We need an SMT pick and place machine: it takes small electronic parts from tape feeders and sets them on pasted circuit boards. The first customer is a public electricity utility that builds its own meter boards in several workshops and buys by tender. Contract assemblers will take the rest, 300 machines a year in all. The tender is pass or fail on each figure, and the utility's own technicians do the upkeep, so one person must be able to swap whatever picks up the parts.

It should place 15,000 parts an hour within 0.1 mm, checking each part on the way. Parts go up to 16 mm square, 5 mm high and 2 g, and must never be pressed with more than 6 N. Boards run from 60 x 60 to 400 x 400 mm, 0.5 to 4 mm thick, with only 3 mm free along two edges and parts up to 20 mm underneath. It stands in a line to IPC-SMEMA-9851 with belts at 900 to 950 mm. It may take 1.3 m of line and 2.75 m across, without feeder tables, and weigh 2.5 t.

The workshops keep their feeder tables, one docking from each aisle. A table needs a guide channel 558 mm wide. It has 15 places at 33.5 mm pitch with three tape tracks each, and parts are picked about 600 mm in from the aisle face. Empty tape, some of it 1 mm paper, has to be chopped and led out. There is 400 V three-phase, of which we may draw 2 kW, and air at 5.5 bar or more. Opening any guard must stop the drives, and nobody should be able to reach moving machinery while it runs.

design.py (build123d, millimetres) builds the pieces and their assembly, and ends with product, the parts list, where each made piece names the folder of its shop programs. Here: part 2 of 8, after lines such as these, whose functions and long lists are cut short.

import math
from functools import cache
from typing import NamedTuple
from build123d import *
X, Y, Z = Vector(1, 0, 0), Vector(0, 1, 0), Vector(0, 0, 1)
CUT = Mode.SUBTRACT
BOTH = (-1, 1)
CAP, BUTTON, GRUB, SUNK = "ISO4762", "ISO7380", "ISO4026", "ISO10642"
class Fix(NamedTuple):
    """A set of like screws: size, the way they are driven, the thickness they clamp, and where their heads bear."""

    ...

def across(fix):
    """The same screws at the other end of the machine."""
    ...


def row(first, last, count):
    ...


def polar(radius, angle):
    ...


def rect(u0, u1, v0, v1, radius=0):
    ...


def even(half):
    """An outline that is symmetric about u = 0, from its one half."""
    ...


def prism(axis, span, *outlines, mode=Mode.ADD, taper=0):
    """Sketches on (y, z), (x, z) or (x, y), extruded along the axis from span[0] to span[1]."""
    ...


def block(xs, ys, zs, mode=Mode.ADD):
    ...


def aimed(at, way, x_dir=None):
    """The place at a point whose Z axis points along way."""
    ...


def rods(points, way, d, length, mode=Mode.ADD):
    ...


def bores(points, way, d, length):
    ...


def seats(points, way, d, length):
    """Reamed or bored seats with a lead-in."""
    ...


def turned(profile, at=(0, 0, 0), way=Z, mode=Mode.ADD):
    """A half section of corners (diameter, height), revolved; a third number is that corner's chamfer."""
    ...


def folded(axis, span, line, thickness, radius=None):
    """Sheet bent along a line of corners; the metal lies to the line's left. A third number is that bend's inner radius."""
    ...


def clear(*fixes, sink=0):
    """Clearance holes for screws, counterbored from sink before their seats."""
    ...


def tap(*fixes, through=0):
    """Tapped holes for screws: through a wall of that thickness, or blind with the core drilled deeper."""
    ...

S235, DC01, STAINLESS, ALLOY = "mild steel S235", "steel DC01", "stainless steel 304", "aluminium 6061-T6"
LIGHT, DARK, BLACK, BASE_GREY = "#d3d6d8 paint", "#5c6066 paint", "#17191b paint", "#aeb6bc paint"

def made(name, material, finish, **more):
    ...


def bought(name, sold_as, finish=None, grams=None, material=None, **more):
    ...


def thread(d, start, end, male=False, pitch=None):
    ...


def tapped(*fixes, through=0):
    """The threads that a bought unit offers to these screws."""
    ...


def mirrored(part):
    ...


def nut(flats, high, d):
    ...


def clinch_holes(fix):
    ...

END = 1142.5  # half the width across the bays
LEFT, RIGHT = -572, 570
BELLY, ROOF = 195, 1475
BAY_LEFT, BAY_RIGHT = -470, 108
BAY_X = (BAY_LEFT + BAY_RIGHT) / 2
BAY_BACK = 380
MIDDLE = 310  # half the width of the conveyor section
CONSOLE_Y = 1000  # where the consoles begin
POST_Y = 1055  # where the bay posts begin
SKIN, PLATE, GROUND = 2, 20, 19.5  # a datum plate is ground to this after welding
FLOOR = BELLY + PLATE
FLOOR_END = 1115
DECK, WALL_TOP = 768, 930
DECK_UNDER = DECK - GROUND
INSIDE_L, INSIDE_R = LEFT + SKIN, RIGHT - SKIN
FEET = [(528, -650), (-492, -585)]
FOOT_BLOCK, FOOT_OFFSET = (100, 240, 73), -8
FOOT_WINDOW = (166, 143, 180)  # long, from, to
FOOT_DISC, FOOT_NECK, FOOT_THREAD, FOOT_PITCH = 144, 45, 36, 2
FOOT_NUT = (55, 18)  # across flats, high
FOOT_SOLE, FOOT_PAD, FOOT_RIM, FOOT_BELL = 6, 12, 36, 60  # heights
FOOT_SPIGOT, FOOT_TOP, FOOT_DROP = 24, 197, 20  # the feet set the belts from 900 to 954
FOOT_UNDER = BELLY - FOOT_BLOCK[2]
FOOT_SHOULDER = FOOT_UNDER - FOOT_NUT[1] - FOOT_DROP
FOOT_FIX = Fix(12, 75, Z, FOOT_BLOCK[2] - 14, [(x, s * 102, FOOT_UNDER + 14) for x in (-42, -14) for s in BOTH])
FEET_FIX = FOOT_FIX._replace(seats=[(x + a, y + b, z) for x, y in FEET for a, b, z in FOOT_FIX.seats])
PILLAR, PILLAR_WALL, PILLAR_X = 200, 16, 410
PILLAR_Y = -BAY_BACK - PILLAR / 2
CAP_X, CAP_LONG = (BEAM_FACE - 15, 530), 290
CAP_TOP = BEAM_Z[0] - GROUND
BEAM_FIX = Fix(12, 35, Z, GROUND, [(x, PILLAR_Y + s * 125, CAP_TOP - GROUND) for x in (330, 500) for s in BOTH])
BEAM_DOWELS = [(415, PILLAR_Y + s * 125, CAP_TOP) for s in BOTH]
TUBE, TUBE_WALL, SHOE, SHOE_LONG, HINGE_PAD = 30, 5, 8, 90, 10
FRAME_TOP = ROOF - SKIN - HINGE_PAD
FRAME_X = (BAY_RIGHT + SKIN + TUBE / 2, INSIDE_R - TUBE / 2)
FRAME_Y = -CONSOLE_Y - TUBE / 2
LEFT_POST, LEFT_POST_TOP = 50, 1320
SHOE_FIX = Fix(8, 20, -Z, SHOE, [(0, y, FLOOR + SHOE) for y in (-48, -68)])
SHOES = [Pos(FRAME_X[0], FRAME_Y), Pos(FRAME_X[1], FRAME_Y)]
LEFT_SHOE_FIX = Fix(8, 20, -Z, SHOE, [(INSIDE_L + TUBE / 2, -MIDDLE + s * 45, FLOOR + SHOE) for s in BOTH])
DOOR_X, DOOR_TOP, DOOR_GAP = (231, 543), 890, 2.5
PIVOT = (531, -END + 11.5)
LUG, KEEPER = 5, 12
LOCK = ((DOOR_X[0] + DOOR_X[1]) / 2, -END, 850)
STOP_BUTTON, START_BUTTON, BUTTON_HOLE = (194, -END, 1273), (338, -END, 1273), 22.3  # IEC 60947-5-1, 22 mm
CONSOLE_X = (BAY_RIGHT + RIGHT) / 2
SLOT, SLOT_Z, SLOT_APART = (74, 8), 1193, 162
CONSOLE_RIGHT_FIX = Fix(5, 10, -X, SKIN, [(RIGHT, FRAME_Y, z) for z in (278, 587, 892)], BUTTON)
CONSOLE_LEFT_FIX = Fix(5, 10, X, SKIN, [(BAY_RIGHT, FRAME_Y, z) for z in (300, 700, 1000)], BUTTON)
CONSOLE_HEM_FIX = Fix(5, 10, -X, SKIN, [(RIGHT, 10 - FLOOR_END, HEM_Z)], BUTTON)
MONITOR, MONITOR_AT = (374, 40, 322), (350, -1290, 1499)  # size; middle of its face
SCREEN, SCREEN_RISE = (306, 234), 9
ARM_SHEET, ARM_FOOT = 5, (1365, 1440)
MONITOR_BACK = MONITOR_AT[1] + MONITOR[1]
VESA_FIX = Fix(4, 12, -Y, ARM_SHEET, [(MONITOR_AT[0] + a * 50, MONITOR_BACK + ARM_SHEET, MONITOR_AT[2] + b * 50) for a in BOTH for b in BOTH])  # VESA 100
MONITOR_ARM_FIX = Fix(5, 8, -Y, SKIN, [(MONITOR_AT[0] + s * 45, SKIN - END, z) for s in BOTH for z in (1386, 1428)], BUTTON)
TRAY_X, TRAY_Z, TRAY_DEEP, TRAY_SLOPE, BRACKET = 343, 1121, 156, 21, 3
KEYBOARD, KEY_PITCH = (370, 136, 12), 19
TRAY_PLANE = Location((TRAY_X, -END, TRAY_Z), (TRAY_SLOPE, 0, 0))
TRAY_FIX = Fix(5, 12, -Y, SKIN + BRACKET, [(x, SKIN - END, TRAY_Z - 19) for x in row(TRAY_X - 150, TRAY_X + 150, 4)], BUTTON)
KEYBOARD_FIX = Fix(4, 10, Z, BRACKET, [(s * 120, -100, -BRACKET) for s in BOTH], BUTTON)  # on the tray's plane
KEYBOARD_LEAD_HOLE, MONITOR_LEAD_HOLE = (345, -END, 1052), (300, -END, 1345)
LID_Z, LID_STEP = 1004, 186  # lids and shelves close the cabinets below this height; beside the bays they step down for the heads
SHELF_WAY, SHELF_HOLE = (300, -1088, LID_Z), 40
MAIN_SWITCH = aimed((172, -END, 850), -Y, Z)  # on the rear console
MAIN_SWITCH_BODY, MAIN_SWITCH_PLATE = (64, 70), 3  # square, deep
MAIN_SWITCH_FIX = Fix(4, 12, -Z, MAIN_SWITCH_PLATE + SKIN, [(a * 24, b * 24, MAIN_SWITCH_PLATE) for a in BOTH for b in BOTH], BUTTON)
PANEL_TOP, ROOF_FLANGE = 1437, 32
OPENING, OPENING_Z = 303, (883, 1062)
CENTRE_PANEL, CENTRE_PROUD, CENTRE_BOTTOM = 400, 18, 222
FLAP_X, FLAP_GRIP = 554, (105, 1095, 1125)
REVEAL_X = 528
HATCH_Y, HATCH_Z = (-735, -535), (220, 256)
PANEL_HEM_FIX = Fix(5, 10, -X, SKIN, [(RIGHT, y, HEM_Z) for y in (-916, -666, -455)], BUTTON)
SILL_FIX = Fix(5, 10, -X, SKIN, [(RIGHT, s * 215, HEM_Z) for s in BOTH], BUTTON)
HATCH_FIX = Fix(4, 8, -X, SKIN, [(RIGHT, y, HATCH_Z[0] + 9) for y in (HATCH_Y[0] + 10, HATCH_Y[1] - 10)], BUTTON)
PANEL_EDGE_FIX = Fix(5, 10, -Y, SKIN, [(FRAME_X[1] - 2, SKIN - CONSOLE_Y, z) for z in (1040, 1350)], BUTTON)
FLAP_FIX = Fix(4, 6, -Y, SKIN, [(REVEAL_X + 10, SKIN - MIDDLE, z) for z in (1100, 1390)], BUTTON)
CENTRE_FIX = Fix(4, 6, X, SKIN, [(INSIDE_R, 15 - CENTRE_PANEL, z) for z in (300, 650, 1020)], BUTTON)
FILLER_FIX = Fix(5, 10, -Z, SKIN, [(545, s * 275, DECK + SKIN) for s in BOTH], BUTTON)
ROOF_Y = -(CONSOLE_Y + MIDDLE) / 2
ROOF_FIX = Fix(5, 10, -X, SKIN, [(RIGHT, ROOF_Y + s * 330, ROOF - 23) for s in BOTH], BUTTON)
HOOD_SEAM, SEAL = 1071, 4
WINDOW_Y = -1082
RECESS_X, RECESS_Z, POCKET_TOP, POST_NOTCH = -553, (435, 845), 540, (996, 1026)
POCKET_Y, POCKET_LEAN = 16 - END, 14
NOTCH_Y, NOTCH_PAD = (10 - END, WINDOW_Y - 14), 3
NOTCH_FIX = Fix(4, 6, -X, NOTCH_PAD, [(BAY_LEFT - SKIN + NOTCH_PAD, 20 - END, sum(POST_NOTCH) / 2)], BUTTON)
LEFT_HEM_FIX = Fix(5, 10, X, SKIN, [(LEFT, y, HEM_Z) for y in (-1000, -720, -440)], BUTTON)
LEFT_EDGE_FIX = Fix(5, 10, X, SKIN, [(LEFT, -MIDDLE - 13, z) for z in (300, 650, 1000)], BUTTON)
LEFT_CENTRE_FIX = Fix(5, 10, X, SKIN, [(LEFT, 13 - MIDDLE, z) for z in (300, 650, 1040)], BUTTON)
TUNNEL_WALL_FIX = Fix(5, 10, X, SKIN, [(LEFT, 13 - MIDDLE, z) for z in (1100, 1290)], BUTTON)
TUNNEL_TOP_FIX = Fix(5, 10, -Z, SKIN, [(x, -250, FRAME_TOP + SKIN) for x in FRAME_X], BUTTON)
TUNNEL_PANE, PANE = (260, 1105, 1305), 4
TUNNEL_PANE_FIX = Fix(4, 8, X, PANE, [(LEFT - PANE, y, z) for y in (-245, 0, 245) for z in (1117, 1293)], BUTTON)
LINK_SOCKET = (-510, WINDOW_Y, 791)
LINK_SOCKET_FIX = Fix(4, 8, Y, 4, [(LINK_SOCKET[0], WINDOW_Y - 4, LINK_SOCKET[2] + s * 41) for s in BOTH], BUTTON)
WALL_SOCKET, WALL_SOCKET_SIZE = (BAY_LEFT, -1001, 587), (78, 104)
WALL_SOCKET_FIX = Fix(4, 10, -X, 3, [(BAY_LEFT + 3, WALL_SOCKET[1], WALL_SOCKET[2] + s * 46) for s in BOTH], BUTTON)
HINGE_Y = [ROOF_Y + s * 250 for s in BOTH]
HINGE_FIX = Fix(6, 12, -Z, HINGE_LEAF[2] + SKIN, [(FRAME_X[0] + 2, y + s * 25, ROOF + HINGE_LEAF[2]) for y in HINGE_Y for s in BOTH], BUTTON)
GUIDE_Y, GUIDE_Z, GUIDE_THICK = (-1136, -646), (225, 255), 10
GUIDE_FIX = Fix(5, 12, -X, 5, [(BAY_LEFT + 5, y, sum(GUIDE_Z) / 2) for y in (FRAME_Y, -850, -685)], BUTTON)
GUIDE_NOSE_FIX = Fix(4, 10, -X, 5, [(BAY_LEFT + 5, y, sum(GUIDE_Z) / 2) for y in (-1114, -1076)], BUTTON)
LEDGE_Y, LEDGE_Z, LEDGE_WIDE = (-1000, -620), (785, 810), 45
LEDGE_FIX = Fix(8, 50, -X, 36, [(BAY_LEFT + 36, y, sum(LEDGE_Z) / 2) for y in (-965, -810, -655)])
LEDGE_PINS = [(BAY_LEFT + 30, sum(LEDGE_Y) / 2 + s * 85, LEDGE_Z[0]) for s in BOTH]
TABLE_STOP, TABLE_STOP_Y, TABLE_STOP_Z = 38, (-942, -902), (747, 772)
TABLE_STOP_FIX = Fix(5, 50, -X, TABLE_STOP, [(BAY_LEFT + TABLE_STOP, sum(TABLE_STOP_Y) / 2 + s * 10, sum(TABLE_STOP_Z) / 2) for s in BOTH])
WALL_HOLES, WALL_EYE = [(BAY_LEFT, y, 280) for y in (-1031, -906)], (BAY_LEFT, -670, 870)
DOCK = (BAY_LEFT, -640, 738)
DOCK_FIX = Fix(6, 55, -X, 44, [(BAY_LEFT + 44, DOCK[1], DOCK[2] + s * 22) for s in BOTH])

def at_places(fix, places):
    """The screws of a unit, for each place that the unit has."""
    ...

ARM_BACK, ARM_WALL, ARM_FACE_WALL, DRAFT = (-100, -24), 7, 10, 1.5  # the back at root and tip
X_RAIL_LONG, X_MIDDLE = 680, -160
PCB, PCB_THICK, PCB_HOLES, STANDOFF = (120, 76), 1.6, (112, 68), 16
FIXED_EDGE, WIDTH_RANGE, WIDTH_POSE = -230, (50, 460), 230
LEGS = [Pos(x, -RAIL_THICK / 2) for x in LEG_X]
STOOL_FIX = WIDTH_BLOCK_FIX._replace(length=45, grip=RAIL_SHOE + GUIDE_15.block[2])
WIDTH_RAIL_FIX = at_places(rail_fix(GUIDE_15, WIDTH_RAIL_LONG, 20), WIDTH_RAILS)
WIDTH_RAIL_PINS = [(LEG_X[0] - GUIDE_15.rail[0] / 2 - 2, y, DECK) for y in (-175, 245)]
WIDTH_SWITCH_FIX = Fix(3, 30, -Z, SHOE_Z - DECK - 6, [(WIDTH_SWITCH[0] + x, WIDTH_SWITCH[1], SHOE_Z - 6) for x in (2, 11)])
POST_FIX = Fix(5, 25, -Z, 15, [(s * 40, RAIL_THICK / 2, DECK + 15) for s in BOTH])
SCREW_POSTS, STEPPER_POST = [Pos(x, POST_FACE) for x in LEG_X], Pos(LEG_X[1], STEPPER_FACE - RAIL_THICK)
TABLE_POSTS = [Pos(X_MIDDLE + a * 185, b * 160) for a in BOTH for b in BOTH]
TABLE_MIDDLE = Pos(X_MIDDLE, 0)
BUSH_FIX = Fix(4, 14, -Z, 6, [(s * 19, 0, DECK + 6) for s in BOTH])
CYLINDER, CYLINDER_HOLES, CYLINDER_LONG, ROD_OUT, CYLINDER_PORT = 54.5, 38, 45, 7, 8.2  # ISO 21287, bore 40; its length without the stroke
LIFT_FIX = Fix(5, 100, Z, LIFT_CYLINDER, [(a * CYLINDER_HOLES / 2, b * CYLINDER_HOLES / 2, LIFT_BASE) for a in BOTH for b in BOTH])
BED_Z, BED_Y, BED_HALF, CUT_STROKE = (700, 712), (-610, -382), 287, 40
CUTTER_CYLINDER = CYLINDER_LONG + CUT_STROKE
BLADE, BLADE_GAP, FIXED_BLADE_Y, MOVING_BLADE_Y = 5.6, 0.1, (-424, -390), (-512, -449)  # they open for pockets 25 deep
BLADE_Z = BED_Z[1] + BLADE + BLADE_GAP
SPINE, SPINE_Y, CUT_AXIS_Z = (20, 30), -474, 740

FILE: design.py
SPINE_FIX = Fix(5, 35, -Z, SPINE[1], [(x, SPINE_Y, BLADE_Z + BLADE + SPINE[1]) for x in row(-225, 225, 6)])
RAM_X, RAM_Y, DRIVER, DRIVER_PIN = 200, MOVING_BLADE_Y[0] + 1, 24, 8
ROD_FIX = Fix(8, 25, -Y, 15, [(0, RAM_Y + 15, CUT_AXIS_Z)])
BLADE_PINS = [(s * RAM_X, RAM_Y + 9, BLADE_Z + BLADE) for s in BOTH]
SKEW = math.degrees(math.asin(CUT_STROKE / (2 * RAM_X)))
CUT_BAR, CUT_BAR_HALF, CUT_BAR_Y = 12, 235, RAM_Y - ROD_OUT - CUTTER_CYLINDER
CUT_CYLINDER = aimed((0, CUT_BAR_Y, CUT_AXIS_Z), Y, X)
CUT_CYLINDERS = [Pos(s * RAM_X, 0) * CUT_CYLINDER for s in BOTH]
CYLINDER_FIX = Fix(6, 20, Z, CUT_BAR, [(a * CYLINDER_HOLES / 2, b * CYLINDER_HOLES / 2, -CUT_BAR) for a in BOTH for b in BOTH])
CUT_BAR_FIX = Fix(6, 25, Z, BED_Z[1] - BED_Z[0], [(x, CUT_BAR_Y - CUT_BAR / 2, BED_Z[0]) for x in (-RAM_X, -95, 40, RAM_X)])
CUT_VALVE = (-25, -585)
CUT_VALVE_FIX = Fix(4, 40, Z, 32, [(CUT_VALVE[0] + s * 38, CUT_VALVE[1] + 15, BED_Z[0] - 32) for s in BOTH])
CUTTER_PCB = aimed((175, -520, BED_Z[0] - STANDOFF), -Z, X)
BED_WAYS = [(s * 85, -550, BED_Z[1]) for s in BOTH]
THIN, DUCT_HALF, DUCT_BACK, DUCT_TOP = 1.5, 250, -421, 895
DUCT_FIX = Fix(5, 10, -Z, SKIN, [(s * 220, -362, DECK + SKIN) for s in BOTH], BUTTON)
BIN, BIN_X = (70, 44, 40), -170
BIN_MAGNET = aimed((BIN_X, DUCT_BACK + SKIN, DUCT_TOP - 26), Y)
SLIDE_HALF, SLIDE_Z, SLIDE_OUT = 256, (297, 600, 690), -445
SLIDE_FIX = Fix(5, 10, Y, THIN, [(s * 225, -BAY_BACK - THIN, 622) for s in BOTH], BUTTON)
CUTTER_PLACES = [Pos(BAY_X, 0) * Rot(0, 0, angle) for angle in (0, 180)]

# ================================================================ sizes of the electrics
# Units stand on a rack plate on each pillar; places are (x, z), drawn at the front.
RACK, RACK_SPACER, RACK_X, RACK_Z = 4, 15, (130, 546), (440, LID_Z)
RACK_Y = PILLAR_Y - PILLAR / 2 - RACK_SPACER - RACK
RACK_FIX = Fix(6, 30, Y, RACK + RACK_SPACER, [(PILLAR_X + s * 65, RACK_Y, z) for s in BOTH for z in (452, 988)])
UNIT_TAB = 2
FRONT_UNITS = {"Mains breaker": [(497, 860)], "Drive contactor": [(366, 860), (427, 860)], "Safety relay": [(310, 860)], "Branch breakers": [(236, 860)]}
FRONT_UNITS |= {"Link rectifier": [(470, 600)], "Star supply": [(345, 600)], "Logic supply": [(240, 600)], "Fuse module": [(162, 600)]}
REAR_UNITS = {"Gantry amplifier": [(x, 860) for x in row(225, 480, 4)], "Head amplifier": [(225, 590), (310, 590)], "Conveyor controller": [(395, 590)], "Air unit": [(485, 590)]}
UNIT_SIZE = {"Mains breaker": (72, 90, 100), "Drive contactor": (55, 95, 85), "Safety relay": (45, 115, 100), "Link rectifier": (110, 160, 170), "Star supply": (85, 130, 130), "Logic supply": (85, 130, 130)}
UNIT_SIZE |= {"Branch breakers": (90, 75, 90), "Fuse module": (45, 110, 100), "Gantry amplifier": (68, 190, 200), "Head amplifier": (68, 170, 190), "Conveyor controller": (68, 120, 190), "Air unit": (70, 80, 190)}
LID_Y, LID_SLOT, LID_SLOT_Y = (3 - CONSOLE_Y, RACK_Y + RACK), 20, (-988, -828)  # the trailing leads leave by the rear lid's slot
LID_FIX = Fix(5, 10, -Z, SKIN, [(BAY_RIGHT + PLATE / 2, y, WALL_TOP + SKIN) for y in (-960, -796, -632)], BUTTON)
TRANSFORMER, TRANSFORMER_AT = (300, 170, 200), (350, -890)
TRANSFORMER_FIX = Fix(8, 20, -Z, 4, [(TRANSFORMER_AT[0] + a * 125, TRANSFORMER_AT[1] + b * 72, FLOOR + 4) for a in BOTH for b in BOTH])
COMPUTER, COMPUTER_AT = (190, 330, 180), (335, 900)
COMPUTER_FIX = Fix(6, 16, -Z, 3, [(COMPUTER_AT[0] + a * 107, COMPUTER_AT[1] + b * 130, FLOOR + 3) for a in BOTH for b in BOTH])
FAN, FAN_PLACES = (120, 38), [Pos(220, s * 660, FLOOR) for s in BOTH]
FAN_FIX = Fix(4, 45, -Z, FAN[1], [(a * 52.5, b * 52.5, FAN[1]) for a in BOTH for b in BOTH])
FILTER_FIX = Fix(4, 10, Z, 3, [(x, y, -PLATE - 3) for x, y, _ in FAN_FIX.seats], BUTTON)  # under the floor, in the fan's holes
FLOOR_GLANDS, GLAND_HOLE = [(495, 980, FLOOR), (440, 650, FLOOR)], 25.5  # mains, air
CHEEK_WAY, CABLE_LANE, DECK_WAYS = (-560, 625), (150, 295), [(250, s * 270, DECK) for s in BOTH]
HOOD_SWITCH = (INSIDE_L + 14, -MIDDLE - LEFT_POST / 2, 1112)  # 3 from the hood's closing edge: it drops out when that has risen 10
HOOD_SWITCH_FIX = Fix(4, 30, Y, 24, [(HOOD_SWITCH[0], HOOD_SWITCH[1] - 24, HOOD_SWITCH[2] + s * 22) for s in BOTH])
DOOR_SWITCH, DOOR_SWITCH_Y = 330, (5.5 - END, -1075)  # on the floor plate, 3.5 from the door's inner face
DOOR_SWITCH_FIX = Fix(4, 30, -Z, 24, [(DOOR_SWITCH, y, FLOOR + 24) for y in (-1103, -1083)])


class Earth(NamedTuple):
    """A stud or screw for one earth lead, on bare metal: where it stands, the way it points, and the way its lead leaves."""

    at: tuple
    way: Vector
    leaves: Vector

    @property
    def place(self):
        return aimed(self.at, self.way, self.leaves)


MAIN_EARTH = Earth((505, 920, FLOOR), Z, -Y)
FLOOR_EARTHS = [Earth((520, -690, FLOOR), Z, Y), Earth((270, -1095, FLOOR), Z, -X), Earth((400, -1095, FLOOR), Z, X)]  # for the rack, the console and the door
FLOOR_EARTHS += [Earth((470, -1040, FLOOR), Z, X), Earth((525, -960, FLOOR), Z, Y)]  # for the cover frame and the side panel
UPRIGHT_EARTH, PANEL_EARTH = Earth((FRAME_X[1] - TUBE / 2, FRAME_Y, 330), -X, -Z), Earth((INSIDE_R, -900, 330), -X, -Z)
RACK_EARTH, CONSOLE_EARTH, DOOR_EARTH = Earth((520, RACK_Y, 470), -Y, -Z), Earth((185, SKIN - END, 330), Y, -Z), Earth((495, SKIN - END, 380), Y, -Z)
FRAME_EARTH, HOOD_EARTH = Earth((80, -CONSOLE_Y, 1390), -Y, -X), Earth((-250, -CONSOLE_Y, 1437), -Y, X)  # on the strut's two lugs

# What is screwed to the base
EARTH_FIX = Fix(5, 8, -Z, 2, [(0, 0, 2)])
FLOOR_EARTH_FIX = at_places(EARTH_FIX, [earth.place for earth in FLOOR_EARTHS])
FLOOR_FIXES = [at_places(EARTH_FIX, [MAIN_EARTH.place]), FLOOR_EARTH_FIX, across(FLOOR_EARTH_FIX), TRANSFORMER_FIX, COMPUTER_FIX, at_places(FAN_FIX, FAN_PLACES), DOOR_SWITCH_FIX, across(DOOR_SWITCH_FIX)]
CROSS_WALL_FIXES = [at_places(SLIDE_FIX, CUTTER_PLACES[:1])]
DECK_FIXES = [
    WIDTH_RAIL_FIX,
    WIDTH_SWITCH_FIX,
    at_places(STOOL_FIX, [Pos(0, FIXED_EDGE) * leg for leg in LEGS]),
    at_places(POST_FIX, [*SCREW_POSTS, STEPPER_POST]),
    at_places(BUSH_FIX, TABLE_POSTS),
    at_places(LIFT_FIX, [TABLE_MIDDLE]),
    at_places(DUCT_FIX, CUTTER_PLACES),
]


# ================================================================ base: a weldment of thick plate, with its datum faces ground after welding; its stress relief is left out
def in_bays(fix):
    """A fitting's screws, front and rear."""
    return fix, across(fix)


def on_cheek(fix):
    """The same screws on the bay's right wall."""
    return fix._replace(way=-fix.way, seats=[(2 * BAY_X - x, y, z) for x, y, z in fix.seats])


@made("Floor plate", S235, BASE_GREY)
def make_floor_plate():
    half = [(INSIDE_R, -FLOOR_END), (BAY_RIGHT + SKIN, -FLOOR_END), (BAY_RIGHT + SKIN, -CONSOLE_Y), (BAY_RIGHT, 20 - CONSOLE_Y), (BAY_RIGHT, -BAY_BACK - 20, 60), (BAY_LEFT, -BAY_BACK - 20, 60), (BAY_LEFT, -POST_Y), (INSIDE_L, -POST_Y)]
    with BuildPart() as part:
        prism("z", (BELLY, FLOOR), half + [(p[0], -p[1], *p[2:]) for p in reversed(half)])
        prism("z", (BELLY, FLOOR), rect(-380, 20, -240, 240, 60), mode=CUT)  # manhole for the inner seams
        tap(*in_bays(FEET_FIX), *in_bays(at_places(SHOE_FIX, SHOES)), *in_bays(LEFT_SHOE_FIX), *FLOOR_FIXES, through=PLATE)
        tap(*in_bays(PANEL_HEM_FIX), *in_bays(CONSOLE_HEM_FIX), *in_bays(LEFT_HEM_FIX), SILL_FIX)
        bores(FLOOR_GLANDS, -Z, GLAND_HOLE, PLATE)
        bores([(x, s * y, BELLY) for x, y in FEET for s in BOTH], Z, FOOT_THREAD + 1, PLATE)  # the spindles rise into these
        bores([place.position for place in FAN_PLACES], -Z, FAN[0] - 10, PLATE)
    return part.part


@made("Left wall", S235, BASE_GREY)
def make_left_wall():
    span = (BAY_LEFT - PLATE, BAY_LEFT)
    with BuildPart() as part:
        prism("x", span, even([(-MIDDLE - 30, DECK, 20), (-MIDDLE - 30, WALL_TOP), (-POST_Y, WALL_TOP), (-POST_Y, FLOOR)]))
        for s in BOTH:
            prism("x", span, rect(s * 646, s * 498, FLOOR + 22, 290, 20), rect(s * 1031, s * 971, WALL_SOCKET[2] - 36, WALL_SOCKET[2] + 36, 10), mode=CUT)
        prism("x", span, rect(-110, 110, FLOOR + 30, 420, 25), mode=CUT)  # cable way
        tap(*in_bays(GUIDE_FIX), *in_bays(LEDGE_FIX), *in_bays(DOCK_FIX), *in_bays(TABLE_STOP_FIX), *in_bays(WALL_SOCKET_FIX), through=PLATE)
        for points, d in ((WALL_HOLES, 7), ([WALL_EYE], 22)):
            bores([(x, s * y, z) for x, y, z in points for s in BOTH], -X, d, PLATE)
    return part.part


@made("Bay cheek", S235, BASE_GREY)
def make_bay_cheek():
    with BuildPart() as part:
        block((BAY_RIGHT, BAY_RIGHT + PLATE), (-CONSOLE_Y, -BAY_BACK), (FLOOR, WALL_TOP))
        tap(*map(on_cheek, (GUIDE_FIX._replace(seats=GUIDE_FIX.seats[1:]), LEDGE_FIX, DOCK_FIX, TABLE_STOP_FIX)), through=PLATE)
        tap(LID_FIX)
        bores([(BAY_RIGHT, *CHEEK_WAY)], X, 50, PLATE)  # way for the cutter's leads and tubes
    return part.part


@made("Cross wall", S235, BASE_GREY)
def make_cross_wall():
    span = (-BAY_BACK, PLATE - BAY_BACK)
    with BuildPart() as part:
        prism("y", span, rect(BAY_LEFT, INSIDE_R - PLATE, FLOOR, DECK_UNDER))
        prism("y", span, rect(*CABLE_LANE, FLOOR + 30, 420, 25), mode=CUT)  # cable way between the cabinets
        tap(*CROSS_WALL_FIXES, through=PLATE)
    return part.part


@made("Middle rib", S235, BASE_GREY)
def make_middle_rib():
    span = (BAY_RIGHT, BAY_RIGHT + PLATE)
    with BuildPart() as part:
        prism("x", span, rect(PLATE - BAY_BACK, BAY_BACK - PLATE, FLOOR, DECK_UNDER))
        prism("x", span, rect(-110, 110, FLOOR + 30, 420, 25), mode=CUT)  # cable way
    return part.part


@made("Outer wall", S235, BASE_GREY)
def make_outer_wall():
    with BuildPart() as part:
        prism("x", (INSIDE_R - PLATE, INSIDE_R), even([(-BAY_BACK - PILLAR, DECK_UNDER), (-800, 400), (-800, FLOOR)]))
        bores([(INSIDE_R, s * y, z) for _, y, z in CENTRE_FIX.seats[:2] for s in BOTH], -X, 22, PLATE)  # room for the centre panel's screws
        tap(*in_bays(HATCH_FIX), through=PLATE)
    return part.part


@made("Deck", S235, BASE_GREY)
def make_deck():
    with BuildPart() as part:
        block((BAY_LEFT, INSIDE_R), (-BAY_BACK, BAY_BACK), (DECK_UNDER, DECK))
        tap(FILLER_FIX, *DECK_FIXES, through=GROUND)
        bores(DECK_WAYS, -Z, 40, GROUND)
        bores([(X_MIDDLE, 0, DECK)], -Z, 22, GROUND)  # for the lift's stem
        bores([post.position + Z * DECK for post in TABLE_POSTS], -Z, 28.5, GROUND)
        bores(WIDTH_RAIL_PINS, -Z, 3.98, GROUND)
    return part.part


def hollow_section(axis, span, middle, size, wall):
    (u, v), (w, h) = middle, size
    prism(axis, span, rect(u - w / 2, u + w / 2, v - h / 2, v + h / 2, 1.5 * wall))
    prism(axis, span, rect(u - w / 2 + wall, u + w / 2 - wall, v - h / 2 + wall, v + h / 2 - wall, 0.5 * wall), mode=CUT)


@made("Pillar", S235, BASE_GREY)
def make_pillar():
    with BuildPart() as part:
        hollow_section("z", (FLOOR, CAP_TOP - GROUND), (PILLAR_X, PILLAR_Y), (PILLAR, PILLAR), PILLAR_WALL)
        tap(RACK_FIX, through=PILLAR_WALL)
    return part.part


def cap_plate(top):
    prism("z", (top - GROUND, top), rect(*CAP_X, PILLAR_Y - CAP_LONG / 2, PILLAR_Y + CAP_LONG / 2, 10))


@made("Pillar cap", S235, BASE_GREY)
def make_pillar_cap():
    with BuildPart() as part:
        cap_plate(CAP_TOP)
        clear(BEAM_FIX)
        bores(BEAM_DOWELS, -Z, 9.98, GROUND)
        bores([(PILLAR_X, PILLAR_Y, CAP_TOP)], -Z, 30, GROUND)  # vent
    return part.part


# ---------------------------------------------------------------- feet
FOOT_PARTING = sum(FOOT_WINDOW[1:]) / 2


def foot_casting(stock=0):
    wide, long, _ = FOOT_BLOCK
    for end in (FOOT_UNDER, BELLY + stock):
        prism("z", (FOOT_PARTING, end), rect(FOOT_OFFSET - wide / 2, FOOT_OFFSET + wide / 2, -long / 2, long / 2, 3), taper=DRAFT)


def foot_core(mode=CUT):
    prism("x", [FOOT_OFFSET + s * (FOOT_BLOCK[0] / 2 + 2) for s in BOTH], rect(-FOOT_WINDOW[0] / 2, FOOT_WINDOW[0] / 2, *FOOT_WINDOW[1:], 6), mode=mode)


@made("Foot block", "cast iron", BASE_GREY)
def make_foot_block():
    with BuildPart() as part:
        foot_casting()
        foot_core()
        bores([(0, 0, FOOT_UNDER)], Z, FOOT_THREAD + 1, FOOT_BLOCK[2])
        for s in BOTH:
            bores([(FOOT_OFFSET + 8, s * FOOT_BLOCK[1] / 2, FOOT_UNDER + 10)], -Y * s, 7, 12)
        clear(FOOT_FIX, sink=14)
    return part.part


@made("Foot spindle", "steel C45", "blackened steel", threads=[thread(FOOT_THREAD, (0, 0, FOOT_SHOULDER + 7), (0, 0, FOOT_TOP), True, FOOT_PITCH)])
def make_foot_spindle():
    shoulder = FOOT_SHOULDER
    with BuildPart() as part:
        turned([(0, FOOT_BELL - 25), (FOOT_SPIGOT + 0.04, FOOT_BELL - 25, 1), (FOOT_SPIGOT + 0.04, FOOT_BELL), (FOOT_NECK, FOOT_BELL, 1), (FOOT_NECK, shoulder, 1), (FOOT_THREAD - 3, shoulder), (FOOT_THREAD - 3, shoulder + 5), (FOOT_THREAD, shoulder + 5, 1.4), (FOOT_THREAD, FOOT_TOP, 1.5), (0, FOOT_TOP)])
    return part.part


@made("Foot bell", "steel C45", "#77746c steel")
def make_foot_bell():
    with BuildPart() as part:
        turned([(FOOT_SPIGOT, FOOT_PAD), (FOOT_DISC, FOOT_PAD, 1), (FOOT_DISC, FOOT_RIM - 4), (FOOT_DISC - 8, FOOT_RIM + 1), (FOOT_NECK + 14, FOOT_BELL), (FOOT_SPIGOT, FOOT_BELL, 1)])
    return part.part


@made("Foot pad", "rubber NBR", "black rubber")
def make_foot_pad():
    with BuildPart() as part:
        rods([(0, 0, FOOT_SOLE)], Z, FOOT_DISC - 6, FOOT_PAD - FOOT_SOLE)
    return part.part


@made("Foot sole", S235, "#55534e steel")
def make_foot_sole():
    with BuildPart() as part:
        rods([(0, 0, 0)], Z, FOOT_DISC, FOOT_SOLE)
    return part.part


@bought("Foot nut", "hexagon thin nut M36 x 2, ISO 8675", "zinc steel", 225, "steel", threads=[thread(FOOT_THREAD, (0, 0, 0), (0, 0, FOOT_NUT[1]), pitch=FOOT_PITCH)])
def make_foot_nut():
    with BuildPart() as part:
        nut(*FOOT_NUT, FOOT_THREAD)
    return part.part


# ---------------------------------------------------------------- bay fittings
@made("Trolley guide", "acetal (POM)", "black plastic")
def make_trolley_guide():
    (front, back), face = GUIDE_Y, BAY_LEFT + GUIDE_THICK
    with BuildPart() as part:
        prism("z", GUIDE_Z, [(BAY_LEFT, front), (face, front), (face, back), (BAY_LEFT, back)])
        clear(GUIDE_FIX, GUIDE_NOSE_FIX, sink=GUIDE_THICK)
    return part.part


@made("Table ledge", S235, "zinc steel")
def make_table_ledge():
    with BuildPart() as part:
        block((BAY_LEFT, BAY_LEFT + LEDGE_WIDE), LEDGE_Y, LEDGE_Z)
        clear(LEDGE_FIX, sink=LEDGE_WIDE)
        seats(LEDGE_PINS, Z, 11.98, LEDGE_Z[1] - LEDGE_Z[0])
    return part.part


@made("Table stop", ALLOY, "aluminium")
def make_table_stop():
    with BuildPart() as part:
        block((BAY_LEFT, BAY_LEFT + TABLE_STOP), TABLE_STOP_Y, TABLE_STOP_Z)
        clear(TABLE_STOP_FIX)
    return part.part


DOCK_UNIT = "table docking clamp, short-stroke air cylinder 32 x 10 with latch"


@bought("Dock clamp", DOCK_UNIT, "aluminium", 380, "aluminium")
def make_dock_clamp():
    x, y, z = DOCK
    with BuildPart() as part:
        prism("x", (x, x + DOCK_FIX.grip), rect(y - 24, y + 24, z - 32, z + 32, 6))
        clear(DOCK_FIX)
        rods([(x + 22, y, z - 32)], -Z, 12, 16)  # push-in fitting
    return part.part


@bought("Dock clamp latch", DOCK_UNIT, "#8f2018 plastic", 20, "pa6")
def make_dock_clamp_latch():
    x, y, z = DOCK
    with BuildPart() as part:
        prism("y", (y - 54, y - 24), rect(x + 8, x + 36, z + 10, z + 30, 5))
    return part.part


@bought("Table socket", "heavy-duty panel socket, 24 poles, 16 A", "black plastic", 180, "pa6")
def make_table_socket():
    (x, y, z), (wide, high) = WALL_SOCKET, WALL_SOCKET_SIZE
    with BuildPart() as part:
        prism("x", (x, x + 3), rect(y - wide / 2, y + wide / 2, z - high / 2, z + high / 2, 6))
        prism("x", (x - 36, x), rect(y - 29, y + 29, z - 35, z + 35, 10))
        prism("x", (x - 14, x + 3), rect(y - 24, y + 24, z - 31, z + 31, 6), mode=CUT)
        bores([(x - 14, y + a, z + b) for a in row(-15, 15, 4) for b in row(-22, 22, 6)], -X, 3, 8)
        clear(WALL_SOCKET_FIX)
    return part.part


# ================================================================ cover frame: welded square tube
@made("Frame upright", S235, BLACK)
def make_frame_upright():
    with BuildPart() as part:
        hollow_section("z", (FLOOR + SHOE, FRAME_TOP - TUBE), (FRAME_X[1], FRAME_Y), (TUBE, TUBE), TUBE_WALL)
        tap(CONSOLE_RIGHT_FIX, through=TUBE_WALL)
        tap(PANEL_EDGE_FIX, PANEL_EDGE_FIX._replace(way=Y, seats=[(x, 2 * FRAME_Y - y, z) for x, y, z in PANEL_EDGE_FIX.seats]), through=TUBE_WALL)
    return part.part

UPRIGHT_GUIDE_FIX = on_cheek(GUIDE_FIX._replace(grip=GUIDE_FIX.grip + SKIN, seats=GUIDE_FIX.seats[:1]))  # through the console's side


@made("Bay upright", S235, BLACK)
def make_bay_upright():
    with BuildPart() as part:
        hollow_section("z", (FLOOR + SHOE, FRAME_TOP - TUBE), (FRAME_X[0], FRAME_Y), (TUBE, TUBE), TUBE_WALL)
        tap(CONSOLE_LEFT_FIX, UPRIGHT_GUIDE_FIX, through=TUBE_WALL)
    return part.part


def frame_rail(x):
    hollow_section("y", (FRAME_Y - TUBE / 2, TUBE / 2 - FRAME_Y), (x, FRAME_TOP - TUBE / 2), (TUBE, TUBE), TUBE_WALL)
    tap(*in_bays(TUNNEL_TOP_FIX._replace(seats=[p for p in TUNNEL_TOP_FIX.seats if p[0] == x])), through=TUBE_WALL)


@made("Hinge rail", S235, BLACK)
def make_hinge_rail():
    with BuildPart() as part:
        frame_rail(FRAME_X[0])
    return part.part


@made("Eave rail", S235, BLACK)
def make_eave_rail():
    with BuildPart() as part:
        frame_rail(FRAME_X[1])
        tap(*in_bays(ROOF_FIX), through=TUBE_WALL + 1)
    return part.part


@made("Frame tie", S235, BLACK)
def make_frame_tie():
    with BuildPart() as part:
        hollow_section("x", (FRAME_X[0] + TUBE / 2, FRAME_X[1] - TUBE / 2), (0, FRAME_TOP - TUBE / 2), (TUBE, TUBE), TUBE_WALL)
    return part.part


@made("Frame shoe", S235, BLACK)
def make_frame_shoe():
    with BuildPart() as part:
        block((-TUBE / 2, TUBE / 2), (TUBE / 2 - SHOE_LONG - 7, TUBE / 2), (FLOOR, FLOOR + SHOE))
        clear(SHOE_FIX)
        bores([(0, 0, FLOOR)], Z, 9, SHOE)  # drain
    return part.part


@made("Hinge pad", S235, BLACK)
def make_hinge_pad():
    with BuildPart() as part:
        block((FRAME_X[0] - 10, FRAME_X[0] + 12), (HINGE_Y[0] - 45, HINGE_Y[0] + 45), (FRAME_TOP, FRAME_TOP + HINGE_PAD))
        tap(HINGE_FIX, through=HINGE_PAD)
    return part.part


@made("Left upright", S235, BLACK)
def make_left_upright():
    with BuildPart() as part:
        hollow_section("z", (FLOOR + SHOE, LEFT_POST_TOP), (INSIDE_L + TUBE / 2, -MIDDLE), (TUBE, LEFT_POST), TUBE_WALL)
        for fix in (LEFT_EDGE_FIX, LEFT_CENTRE_FIX, TUNNEL_WALL_FIX):
            tap(fix._replace(seats=[(x, -MIDDLE + s * 13, z) for x, _, z in fix.seats for s in BOTH]), through=TUBE_WALL)
        tap(HOOD_SWITCH_FIX, at_places(across(HOOD_SWITCH_FIX), [Pos(0, -2 * MIDDLE)]), through=TUBE_WALL)  # in both sides, so that it fits either end
    return part.part


@made("Left shoe", S235, BLACK)
def make_left_shoe():
    with BuildPart() as part:
        block((INSIDE_L, INSIDE_L + TUBE), (-MIDDLE - 60, -MIDDLE + 60), (FLOOR, FLOOR + SHOE))
        clear(LEFT_SHOE_FIX)
    return part.part


# ================================================================ consoles
def console():
    folded("z", (BELLY, ROOF), [(BAY_RIGHT, -CONSOLE_Y), (BAY_RIGHT, -END), (RIGHT, -END), (RIGHT, -CONSOLE_Y)], SKIN)
    block(DOOR_X, (-END, SKIN - END), (BELLY, DOOR_TOP), CUT)
    bores([STOP_BUTTON, START_BUTTON], Y, BUTTON_HOLE, SKIN)
    slots = [rect(CONSOLE_X + (s * SLOT_APART - SLOT[0]) / 2, CONSOLE_X + (s * SLOT_APART + SLOT[0]) / 2, SLOT_Z - SLOT[1] / 2, SLOT_Z + SLOT[1] / 2, 1) for s in BOTH]
    prism("y", (-END, SKIN - END), *slots, mode=CUT)
    clear(CONSOLE_RIGHT_FIX, CONSOLE_LEFT_FIX, CONSOLE_HEM_FIX, UPRIGHT_GUIDE_FIX)
    clinch_holes(on_cheek(GUIDE_NOSE_FIX))


@made("Front console", DC01, LIGHT)
def make_front_console():
    with BuildPart() as part:
        console()
        clear(MONITOR_ARM_FIX, TRAY_FIX)
        bores([KEYBOARD_LEAD_HOLE, MONITOR_LEAD_HOLE], Y, 14, SKIN)
    return part.part


@made("Rear console", DC01, LIGHT)
def make_rear_console():
    with BuildPart() as part:
        console()
        bores([MAIN_SWITCH.position], Y, 12, SKIN)
        clear(at_places(MAIN_SWITCH_FIX, [MAIN_SWITCH]))
    return mirrored(part.part)


@made("Console cap", DC01, LIGHT)
def make_console_cap():
    with BuildPart() as part:
        prism("z", (ROOF - SKIN, ROOF), [(BAY_RIGHT + SKIN, -CONSOLE_Y), (BAY_RIGHT + SKIN, SKIN - END, SKIN), (INSIDE_R, SKIN - END, SKIN), (INSIDE_R, -CONSOLE_Y)])
    return part.part


@made("Console shelf", DC01, LIGHT)
def make_console_shelf():
    """It shuts the door's opening off from the gantries, and carries the lid's outer edge."""
    left, right, notch, under = FRAME_X[0] + TUBE / 2 + 1, FRAME_X[1] - TUBE / 2 - 1, FRAME_Y - TUBE / 2 - 1, LID_Y[0] + 7
    back = [(INSIDE_R, notch), (right, notch), (right, under), (LID_STEP + 4, under), (LID_STEP + 4, -CONSOLE_Y), (left, -CONSOLE_Y), (left, notch), (BAY_RIGHT + SKIN, notch)]
    with BuildPart() as part:
        prism("z", (LID_Z - SKIN, LID_Z), [(BAY_RIGHT + SKIN, SKIN - END, SKIN), (INSIDE_R, SKIN - END, SKIN), *back])
        bores([SHELF_WAY], -Z, SHELF_HOLE, SKIN)
    return part.part


@made("Door lug", S235, LIGHT)
def make_door_lug():
    with BuildPart() as part:
        prism("z", (0, LUG), [(PIVOT[0] - 12, SKIN - END), (INSIDE_R, SKIN - END, SKIN), (INSIDE_R, PIVOT[1] + 12), (PIVOT[0] - 12, PIVOT[1] + 12, 5)])
        bores([(*PIVOT, 0)], Z, 5.98, LUG)
    return part.part


@made("Front door", DC01, LIGHT)
def make_front_door():
    low, high, (left, right) = BELLY + LUG, DOOR_TOP - DOOR_GAP, (DOOR_X[0] + DOOR_GAP, DOOR_X[1] - DOOR_GAP - 0.5)
    with BuildPart() as part:
        folded("x", (left, right), [(-FLOOR_END, high), (-END, high), (-END, low), (-FLOOR_END, low)], SKIN)
        prism("z", (low, high), [(right, PIVOT[1] + 9), (right, -FLOOR_END), (right - 60, -FLOOR_END), (right - 40, PIVOT[1] + 9)], mode=CUT)  # room to swing
        block((LOCK[0] - 60, LOCK[0] + 60), (KEEPER - END, -FLOOR_END), (high - SKIN, high), CUT)  # the lock's cam passes here
        bores([(*PIVOT, low)], Z, 6.3, high - low)
        bores([LOCK], Y, 19.2, SKIN)
    return part.part


@made("Rear door", DC01, LIGHT)
def make_rear_door():
    return mirrored(make_front_door())


CAM_LOCK = "cam lock 19 x 16 with wing knob, locked by key, cam 45"


@bought("Lock barrel", CAM_LOCK, "black plastic", 22, "zinc", threads=[thread(19, (0, 0, -14), (0, 0, 0), True, 1)])
def make_lock_barrel():
    with BuildPart() as part:
        turned([(10.2, -14), (19, -14), (19, 0), (28, 0), (28, 5, 1.5), (10.2, 5)])
    return part.part


@bought("Lock nut", CAM_LOCK, "zinc steel", 6, "steel", threads=[thread(19, (0, 0, 0), (0, 0, 4), pitch=1)])
def make_lock_nut():
    with BuildPart() as part:
        nut(24, 4, 19)
    return part.part


CAM_FIX = Fix(5, 8, Z, 0, [(0, 0, -16.2)], BUTTON)


@bought("Lock plug", CAM_LOCK, "black plastic", 30, "zinc", threads=tapped(CAM_FIX))
def make_lock_plug():
    with BuildPart() as part:
        turned([(0, -14.2), (10, -14.2), (10, 5.2), (22, 5.2), (22, 12, 2), (0, 12)])
        prism("z", (11, 28), rect(-21, 17, -4, 4, 3))
        block((-3.5, 3.5), (-1, 1), (14, 28), CUT)  # keyway
        prism("z", (-16.2, -14.2), rect(-3.5, 3.5, -3.5, 3.5))  # square for the cam
        tap(CAM_FIX)
    return part.part


@bought("Lock cam", CAM_LOCK, "zinc steel", 17, "steel")
def make_lock_cam():
    with BuildPart() as part:
        prism("z", (-16.2, -14.2), rect(-9, 52, -9, 9, 5))
        prism("z", (-16.2, -14.2), rect(-3.52, 3.52, -3.52, 3.52), mode=CUT)
    return part.part


@made("Lock keeper", S235, LIGHT)
def make_lock_keeper():
    with BuildPart() as part:
        prism("z", (DOOR_TOP + 2, DOOR_TOP + 14), [(LOCK[0] + x, y - END) for x, y in even([(45, SKIN), (45, KEEPER - 4), (15, SKIN + KEEPER)])])  # with ramps that draw the door shut
    return part.part


STOP = "emergency stop button 22 mm, 40 mm head, twist release, 2 NC"


def button_body():
    rods([(0, 0, 0)], -Z, 22, 13)


def contact_blocks():
    prism("z", (-19, -13), rect(-14.75, 14.75, -14.75, 14.75, 2))
    prism("z", (-47, -19), rect(-9.85, -0.15, -19, 19), rect(0.15, 9.85, -19, 19))
    bores([(a * 5, b * 14, -47) for a in BOTH for b in BOTH], Z, 6.5, 3)


BUTTON_THREAD = [thread(22, (0, 0, -13), (0, 0, -0.5), True, 1.5)]
LEGEND = 1


@bought("Stop body", STOP, "black plastic", 14, "pa6", threads=BUTTON_THREAD)
def make_stop_body():
    with BuildPart() as part:
        turned([(0, 0), (29.5, 0), (29.5, 11, 1), (0, 11)])
        button_body()
    return part.part


@bought("Stop head", STOP, "red plastic", 14, "pa6")
def make_stop_head():
    with BuildPart() as part:
        turned([(0, 11), (18, 11), (18, 20), (40, 20, 1), (40, 39), (0, 39)])
        fillet(part.edges().group_by(Axis.Z)[-1], 9.5)
    return part.part


@bought("Stop contacts", STOP, "grey plastic", 28, "pa6")
def make_stop_contacts():
    with BuildPart() as part:
        contact_blocks()
    return part.part


@bought("Stop legend", "emergency stop legend disc 80 mm", "yellow plastic", 6, "ABS")
def make_stop_legend():
    with BuildPart() as part:
        turned([(BUTTON_HOLE, 0), (80, 0), (80, LEGEND), (BUTTON_HOLE, LEGEND)])
    return part.part


@bought("Button nut", "fixing ring M22 x 1.5 for panel buttons", "grey plastic", 4, "pa6", threads=[thread(22, (0, 0, 0), (0, 0, 6), pitch=1.5)])
def make_button_nut():
    with BuildPart() as part:
        turned([(22, 0), (29, 0), (29, 6), (22, 6)])
    return part.part


START = "twin push button 22 mm, start and stop, 1 NO + 1 NC"


@bought("Start button", START, "black plastic", 24, "pa6", threads=BUTTON_THREAD)
def make_start_button():
    with BuildPart() as part:
        prism("z", (0, 8), rect(-29, 29, -16, 16, 3))
        prism("z", (8, 11), rect(-26, -5, -12, 12, 2), rect(5, 26, -12, 12, 2))
        button_body()
    return part.part


@bought("Start contacts", START, "grey plastic", 28, "pa6")
def make_start_contacts():
    with BuildPart() as part:
        contact_blocks()
    return part.part


SWITCH_HANDLE = "main switch actuator 66 x 66, red on yellow, for three padlocks"


@bought("Main switch", "main switch for panel mounting, 3 poles, 400 V 25 A", "grey plastic", 260, "pa6", threads=tapped(MAIN_SWITCH_FIX))
def make_main_switch():
    square, deep = MAIN_SWITCH_BODY
    with BuildPart() as part:
        prism("z", (-SKIN - deep, -SKIN), rect(-square / 2, square / 2, -square / 2, square / 2, 3))
        tap(MAIN_SWITCH_FIX)
    return part.part


@bought("Switch plate", SWITCH_HANDLE, "yellow plastic", 20, "pa6")
def make_switch_plate():
    half = MAIN_SWITCH_BODY[0] / 2 + 1
    with BuildPart() as part:
        prism("z", (0, MAIN_SWITCH_PLATE), rect(-half, half, -half, half, 5))
        bores([(0, 0, 0)], Z, 8.2, MAIN_SWITCH_PLATE)
        clear(MAIN_SWITCH_FIX)
    return part.part


@bought("Switch handle", SWITCH_HANDLE, "red plastic", 25, "pa6")
def make_switch_handle():
    with BuildPart() as part:
        turned([(0, -SKIN), (8, -SKIN), (8, MAIN_SWITCH_PLATE), (48, MAIN_SWITCH_PLATE), (48, 14, 2), (0, 14)])
        prism("z", (14, 34), rect(-24, 24, -6, 6, 4))
        bores([(x, -6, 24) for x in (-13, 0, 13)], Y, 8, 12)  # for the padlocks
    return part.part


def grommet(name, hole, bore, grams):
    @bought(name, f"open grommet for a {hole} mm hole in {SKIN} mm sheet, bore {bore}", "black rubber", grams, "rubber")
    def make():
        with BuildPart() as part:
            turned([(bore, -SKIN - 2.5), (hole - 0.5, -SKIN - 2.5), (hole + 3, -SKIN - 0.5), (hole + 3, -SKIN), (hole, -SKIN), (hole, 0), (hole + 5, 0), (hole + 5, 2.5, 1.5), (bore, 2.5)])
        return part.part

    return make


make_grommet, make_shelf_grommet = grommet("Grommet", 14, 8, 2), grommet("Shelf grommet", SHELF_HOLE, 34, 6)


MONITOR_UNIT = "touch monitor 15 inch, 24 V 25 W, VESA 100"


def screen_outline(margin=0):
    (x, _, z), wide, high = MONITOR_AT, SCREEN[0] / 2 + margin, SCREEN[1] / 2 + margin
    return rect(x - wide, x + wide, z + SCREEN_RISE - high, z + SCREEN_RISE + high)


@bought("Monitor", MONITOR_UNIT, "#e6e8ea plastic", 3600, "ABS", threads=tapped(VESA_FIX))
def make_monitor():
    (x, y, z), (wide, deep, high) = MONITOR_AT, MONITOR
    with BuildPart() as part:
        prism("x", (x - wide / 2, x + wide / 2), [(y, z - high / 2, 16), (y + deep, z - high / 2, 4), (y + deep, z + high / 2, 4), (y, z + high / 2, 16)])
        chamfer(part.faces().filter_by(Axis.X).edges(), 2)
        prism("y", (y, y + 3), screen_outline(), mode=CUT)
        prism("y", (y + 3, y + 7), screen_outline(6.5), mode=CUT)
        rods([(x + u, y, z - high / 2 + 19) for u in row(104, 152, 4)], -Y, 8, 1.5)  # keys
        bores([(x, y, z - high / 2 + 32)], Y, 3, 1)  # pilot lamp
        block((x - 62, x - 18), (y + 18, y + 34), (z - high / 2 - 26, z - high / 2))  # signal plug
        tap(VESA_FIX)
    return part.part


@bought("Monitor screen", MONITOR_UNIT, "#3c444c plastic", 600, "glass")
def make_monitor_screen():
    with BuildPart() as part:
        prism("y", (MONITOR_AT[1] + 3, MONITOR_AT[1] + 6), screen_outline(5))
    return part.part


@bought("Screen gasket", MONITOR_UNIT, "black rubber", 5, "rubber")
def make_screen_gasket():
    span = (MONITOR_AT[1] + 6, MONITOR_AT[1] + 7)
    with BuildPart() as part:
        prism("y", span, screen_outline(6.5))
        prism("y", span, screen_outline(), mode=CUT)
    return part.part


@made("Monitor arm", DC01, LIGHT)
def make_monitor_arm():
    x, _, z = MONITOR_AT
    with BuildPart() as part:
        folded("x", (x - 65, x + 65), [(MONITOR_BACK, z + 65), (MONITOR_BACK, ARM_FOOT[0]), (-END, ARM_FOOT[0]), (-END, ARM_FOOT[1])], ARM_SHEET)
        clear(VESA_FIX)
        tap(MONITOR_ARM_FIX, through=ARM_SHEET)
    return part.part


def on_tray(fix):
    return fix._replace(way=Plane(TRAY_PLANE).z_dir, seats=[tuple((TRAY_PLANE * Pos(p)).position) for p in fix.seats])


@made("Keyboard tray", DC01, LIGHT)
def make_keyboard_tray():
    run, drop = polar(TRAY_DEEP, TRAY_SLOPE)
    wide = KEYBOARD[0] / 2 + 3
    with BuildPart() as part:
        folded("x", (TRAY_X - wide, TRAY_X + wide), [(-END, TRAY_Z - 48), (-END, TRAY_Z), (-END - run, TRAY_Z - drop)], BRACKET)
        clear(TRAY_FIX, on_tray(KEYBOARD_FIX))
    return part.part


KEYBOARD_UNIT = "compact keyboard with trackball, USB, 5 V"
TRACKBALL = (148, -92, 5)


@bought("Keyboard", KEYBOARD_UNIT, "#ebe8da plastic", 520, "ABS", threads=tapped(KEYBOARD_FIX))
def make_keyboard():
    wide, deep, high = KEYBOARD
    front = 2 - TRAY_DEEP
    with BuildPart() as part:
        prism("z", (0, high), rect(-wide / 2, wide / 2, front, front + deep, 6))
        chamfer(part.faces().sort_by(Axis.Z)[-1].edges(), 2)
        keys = [(14 - wide / 2 + KEY_PITCH * (column + line % 2 / 2), front + 12 + KEY_PITCH * line) for line in range(1, 6) for column in range(15 - line % 2)]
        keys += [(14 - wide / 2 + KEY_PITCH * column, front + 12) for column in (0, 1, 2, 3, 10, 11, 12, 13, 14)]
        space = rect(14 - wide / 2 + 4 * KEY_PITCH, 10 - wide / 2 + 10 * KEY_PITCH, front + 12, front + 27)
        buttons = [rect(TRACKBALL[0] + s * 2, TRACKBALL[0] + s * 24, front + 14, front + 34) for s in BOTH]
        prism("z", (high, high + 3), space, *buttons, *[rect(u, u + 15, v, v + 15) for u, v in keys])
        bores([TRACKBALL], Z, 34, high)
        tap(KEYBOARD_FIX)
    return part.part


@bought("Trackball", KEYBOARD_UNIT, "black plastic", 25, "ABS")
def make_trackball():
    with BuildPart() as part:
        rods([TRACKBALL], Z, 34, KEYBOARD[2] - TRACKBALL[2] + 1)
        with Locations(Vector(TRACKBALL) + Z * 2):
            Sphere(13, arc_size1=0, align=(Align.CENTER, Align.CENTER, Align.MIN))
    return part.part


# ================================================================ right-hand wall and roofs
@made("Front side panel", DC01, LIGHT)
def make_front_side_panel():
    low, high = DECK + 10, FRAME_TOP - TUBE - 3
    with BuildPart() as part:
        block((INSIDE_R, RIGHT), (-CONSOLE_Y, -MIDDLE), (BELLY, low - 4))
        block((INSIDE_R, RIGHT), (7 - CONSOLE_Y, -MIDDLE - 7), (low - 4, PANEL_TOP))
        folded("z", (low, high), [(FRAME_X[1] - 14, -CONSOLE_Y), (RIGHT, -CONSOLE_Y), (RIGHT, -MIDDLE), (REVEAL_X, -MIDDLE)], SKIN)
        prism("x", (INSIDE_R, RIGHT), rect(HATCH_Y[0] - 1.5, HATCH_Y[1] + 1.5, HATCH_Z[0] - 1.5, HATCH_Z[1] + 1.5, 1), mode=CUT)
        clear(PANEL_HEM_FIX, PANEL_EDGE_FIX, CENTRE_FIX)
        clinch_holes(FLAP_FIX)
    return part.part


@made("Rear side panel", DC01, LIGHT)
def make_rear_side_panel():
    return mirrored(make_front_side_panel())


@made("Hatch", DC01, LIGHT)
def make_hatch():
    with BuildPart() as part:
        prism("x", (INSIDE_R, RIGHT), rect(*HATCH_Y, *HATCH_Z, 1))
        clear(HATCH_FIX)
    return part.part


@made("Centre cover", DC01, DARK)
def make_centre_cover():
    with BuildPart() as part:
        folded("z", (OPENING_Z[1] + 1, FRAME_TOP - TUBE - 1), [(REVEAL_X, -MIDDLE), (FLAP_X, -MIDDLE), (FLAP_X, MIDDLE), (REVEAL_X, MIDDLE)], SKIN)
        prism("x", (FLAP_X - SKIN, FLAP_X), rect(-FLAP_GRIP[0] / 2, FLAP_GRIP[0] / 2, *FLAP_GRIP[1:], 2), mode=CUT)
        clear(*in_bays(FLAP_FIX))
    return part.part


@made("Centre panel", DC01, LIGHT)
def make_centre_panel():
    face = RIGHT + CENTRE_PROUD
    with BuildPart() as part:
        folded("z", (CENTRE_BOTTOM, OPENING_Z[1]), [(RIGHT, -CENTRE_PANEL), (face, -CENTRE_PANEL), (face, CENTRE_PANEL), (RIGHT, CENTRE_PANEL)], SKIN)
        block((face - SKIN, face), (-OPENING, OPENING), (DECK - 2, OPENING_Z[1]), CUT)
    return part.part


@made("Centre panel strip", DC01, LIGHT)
def make_centre_panel_strip():
    with BuildPart() as part:
        block((RIGHT, RIGHT + 4), (SKIN - CENTRE_PANEL, 28 - CENTRE_PANEL), (CENTRE_BOTTOM + 10, OPENING_Z[1] - 10))
        tap(CENTRE_FIX, through=4)
    return part.part


@made("Filler panel", DC01, LIGHT)
def make_filler_panel():
    face = RIGHT + CENTRE_PROUD
    with BuildPart() as part:
        folded("y", (2 - OPENING, OPENING - 2), [(FILLER_FIX.seats[0][0] - 12, DECK), (face, DECK), (face, OPENING_Z[0]), (face - 16, OPENING_Z[0])], SKIN)
        clear(FILLER_FIX)
    return part.part


@made("Sill", DC01, LIGHT)
def make_sill():
    with BuildPart() as part:
        block((INSIDE_R, RIGHT), (1 - MIDDLE, MIDDLE - 1), (BELLY, CENTRE_BOTTOM + 25))
        clear(SILL_FIX)
    return part.part


@made("Roof", DC01, LIGHT)
def make_roof():
    with BuildPart() as part:
        folded("y", (0.5 - CONSOLE_Y, -MIDDLE - 0.5), [(RIGHT, ROOF - ROOF_FLANGE), (RIGHT, ROOF), (BAY_RIGHT, ROOF), (BAY_RIGHT, ROOF - ROOF_FLANGE)], SKIN)
        prism("z", (ROOF - SKIN, ROOF), *[rect(180, 240, ROOF_Y + y - 2.5, ROOF_Y + y + 2.5, 2) for y in row(-55, 55, 12)], mode=CUT)  # vents
        clear(ROOF_FIX, HINGE_FIX)
    return part.part


@made("Tunnel cover", DC01, DARK)
def make_tunnel_cover():
    top = FRAME_TOP + SKIN
    with BuildPart() as part:
        folded("y", (1 - MIDDLE, MIDDLE - 1), [(RIGHT, PANEL_TOP + 4), (RIGHT, top), (-120, top), (LEFT, LEFT_POST_TOP + 25), (LEFT, HOOD_SEAM + 2)], SKIN)
        prism("x", (LEFT, INSIDE_L), rect(28 - TUNNEL_PANE[0], TUNNEL_PANE[0] - 28, TUNNEL_PANE[1] + 25, TUNNEL_PANE[2] - 25, 8), mode=CUT)
        clear(*in_bays(TUNNEL_WALL_FIX), *in_bays(TUNNEL_TOP_FIX))
        clinch_holes(TUNNEL_PANE_FIX)
    return part.part


@made("Tunnel pane", "PC", "clear")
def make_tunnel_pane():
    with BuildPart() as part:
        prism("x", (LEFT - PANE, LEFT), rect(-TUNNEL_PANE[0], TUNNEL_PANE[0], *TUNNEL_PANE[1:], 8))
        clear(TUNNEL_PANE_FIX)
    return part.part


# ================================================================ left-hand wall with the bay posts
@made("Front post panel", DC01, LIGHT)
def make_front_post_panel():
    ledge = (-POST_Y, -MIDDLE - 35)
    with BuildPart() as part:
        folded("z", (BELLY, HOOD_SEAM), [(LEFT, -MIDDLE - 1), (LEFT, -END), (BAY_LEFT, -END), (BAY_LEFT, -POST_Y - 1)], SKIN)
        block((LEFT, INSIDE_L), (ledge[0] - 3, ledge[1] + 3), (HOOD_SEAM - 7, HOOD_SEAM), CUT)  # bend reliefs
        folded("y", ledge, [(LEFT + 22, HOOD_SEAM), (LEFT, HOOD_SEAM), (LEFT, HOOD_SEAM - 20)], SKIN)
        block((RECESS_X, BAY_LEFT), (-END, WINDOW_Y), RECESS_Z, CUT)
        block((BAY_LEFT - SKIN, BAY_LEFT), (NOTCH_Y[1], -POST_Y), (WALL_TOP, HOOD_SEAM), CUT)  # the hood's apron swings through here
        block((BAY_LEFT - SKIN, BAY_LEFT), NOTCH_Y, POST_NOTCH, CUT)  # it ends clear of the bend
        clear(LEFT_HEM_FIX, LEFT_EDGE_FIX)
        clinch_holes(GUIDE_NOSE_FIX)
    return part.part


@made("Rear post panel", DC01, LIGHT)
def make_rear_post_panel():
    return mirrored(make_front_post_panel())


@made("Front recess", DC01, LIGHT)
def make_front_recess():
    x, y, z = LINK_SOCKET
    with BuildPart() as part:
        folded("z", RECESS_Z, [(RECESS_X, SKIN - END), (RECESS_X, WINDOW_Y), (BAY_LEFT - SKIN, WINDOW_Y)], SKIN)
        prism("y", (WINDOW_Y, WINDOW_Y + SKIN), rect(-534, -480, POCKET_TOP + 2, 641, 6), rect(x - 19, x + 19, z - 31, z + 31, 3), mode=CUT)
        clinch_holes(LINK_SOCKET_FIX)
    return part.part


@made("Rear recess", DC01, LIGHT)
def make_rear_recess():
    return mirrored(make_front_recess())


@made("Recess end", DC01, LIGHT)
def make_recess_end():
    with BuildPart() as part:
        prism("z", (0, SKIN), [(RECESS_X - SKIN, SKIN - END), (BAY_LEFT - SKIN, SKIN - END, SKIN), (BAY_LEFT - SKIN, WINDOW_Y + SKIN), (RECESS_X - SKIN, WINDOW_Y + SKIN)])
    return part.part


@made("Plug pocket", DC01, LIGHT)
def make_plug_pocket():
    """Its front leans back."""
    low, side = RECESS_Z[0], (BAY_LEFT - SKIN, BAY_LEFT)
    with BuildPart() as upright:
        folded("z", (1, (POCKET_TOP - low) / math.cos(math.radians(POCKET_LEAN))), [(RECESS_X, 0), (BAY_LEFT, 0), (BAY_LEFT, 60)], SKIN)
    with BuildPart() as part:
        add(Location((0, POCKET_Y, low), (-POCKET_LEAN, 0, 0)) * upright.part)
        prism("x", side, [(POCKET_Y, low), (WINDOW_Y, low), (WINDOW_Y, POCKET_TOP), (-CONSOLE_Y, POCKET_TOP), (-CONSOLE_Y, low - 30), (POCKET_Y, low - 30)], mode=CUT)
    return part.part


@made("Rear plug pocket", DC01, LIGHT)
def make_rear_plug_pocket():
    return mirrored(make_plug_pocket())


@made("Notch plate", S235, LIGHT)
def make_notch_plate():
    with BuildPart() as part:
        block((BAY_LEFT - SKIN - 4, BAY_LEFT - SKIN), (NOTCH_Y[0] - 4, NOTCH_Y[1]), (POST_NOTCH[0] - 10, POST_NOTCH[1] + 10))
        tap(NOTCH_FIX, through=4)
    return part.part


@made("Notch pad", "acetal (POM)", "black plastic")
def make_notch_pad():
    with BuildPart() as part:
        block((BAY_LEFT - SKIN, BAY_LEFT - SKIN + NOTCH_PAD), (NOTCH_Y[0] + 0.5, NOTCH_Y[1]), (POST_NOTCH[0] + 0.5, POST_NOTCH[1] - 0.5))
        clear(NOTCH_FIX)
    return part.part
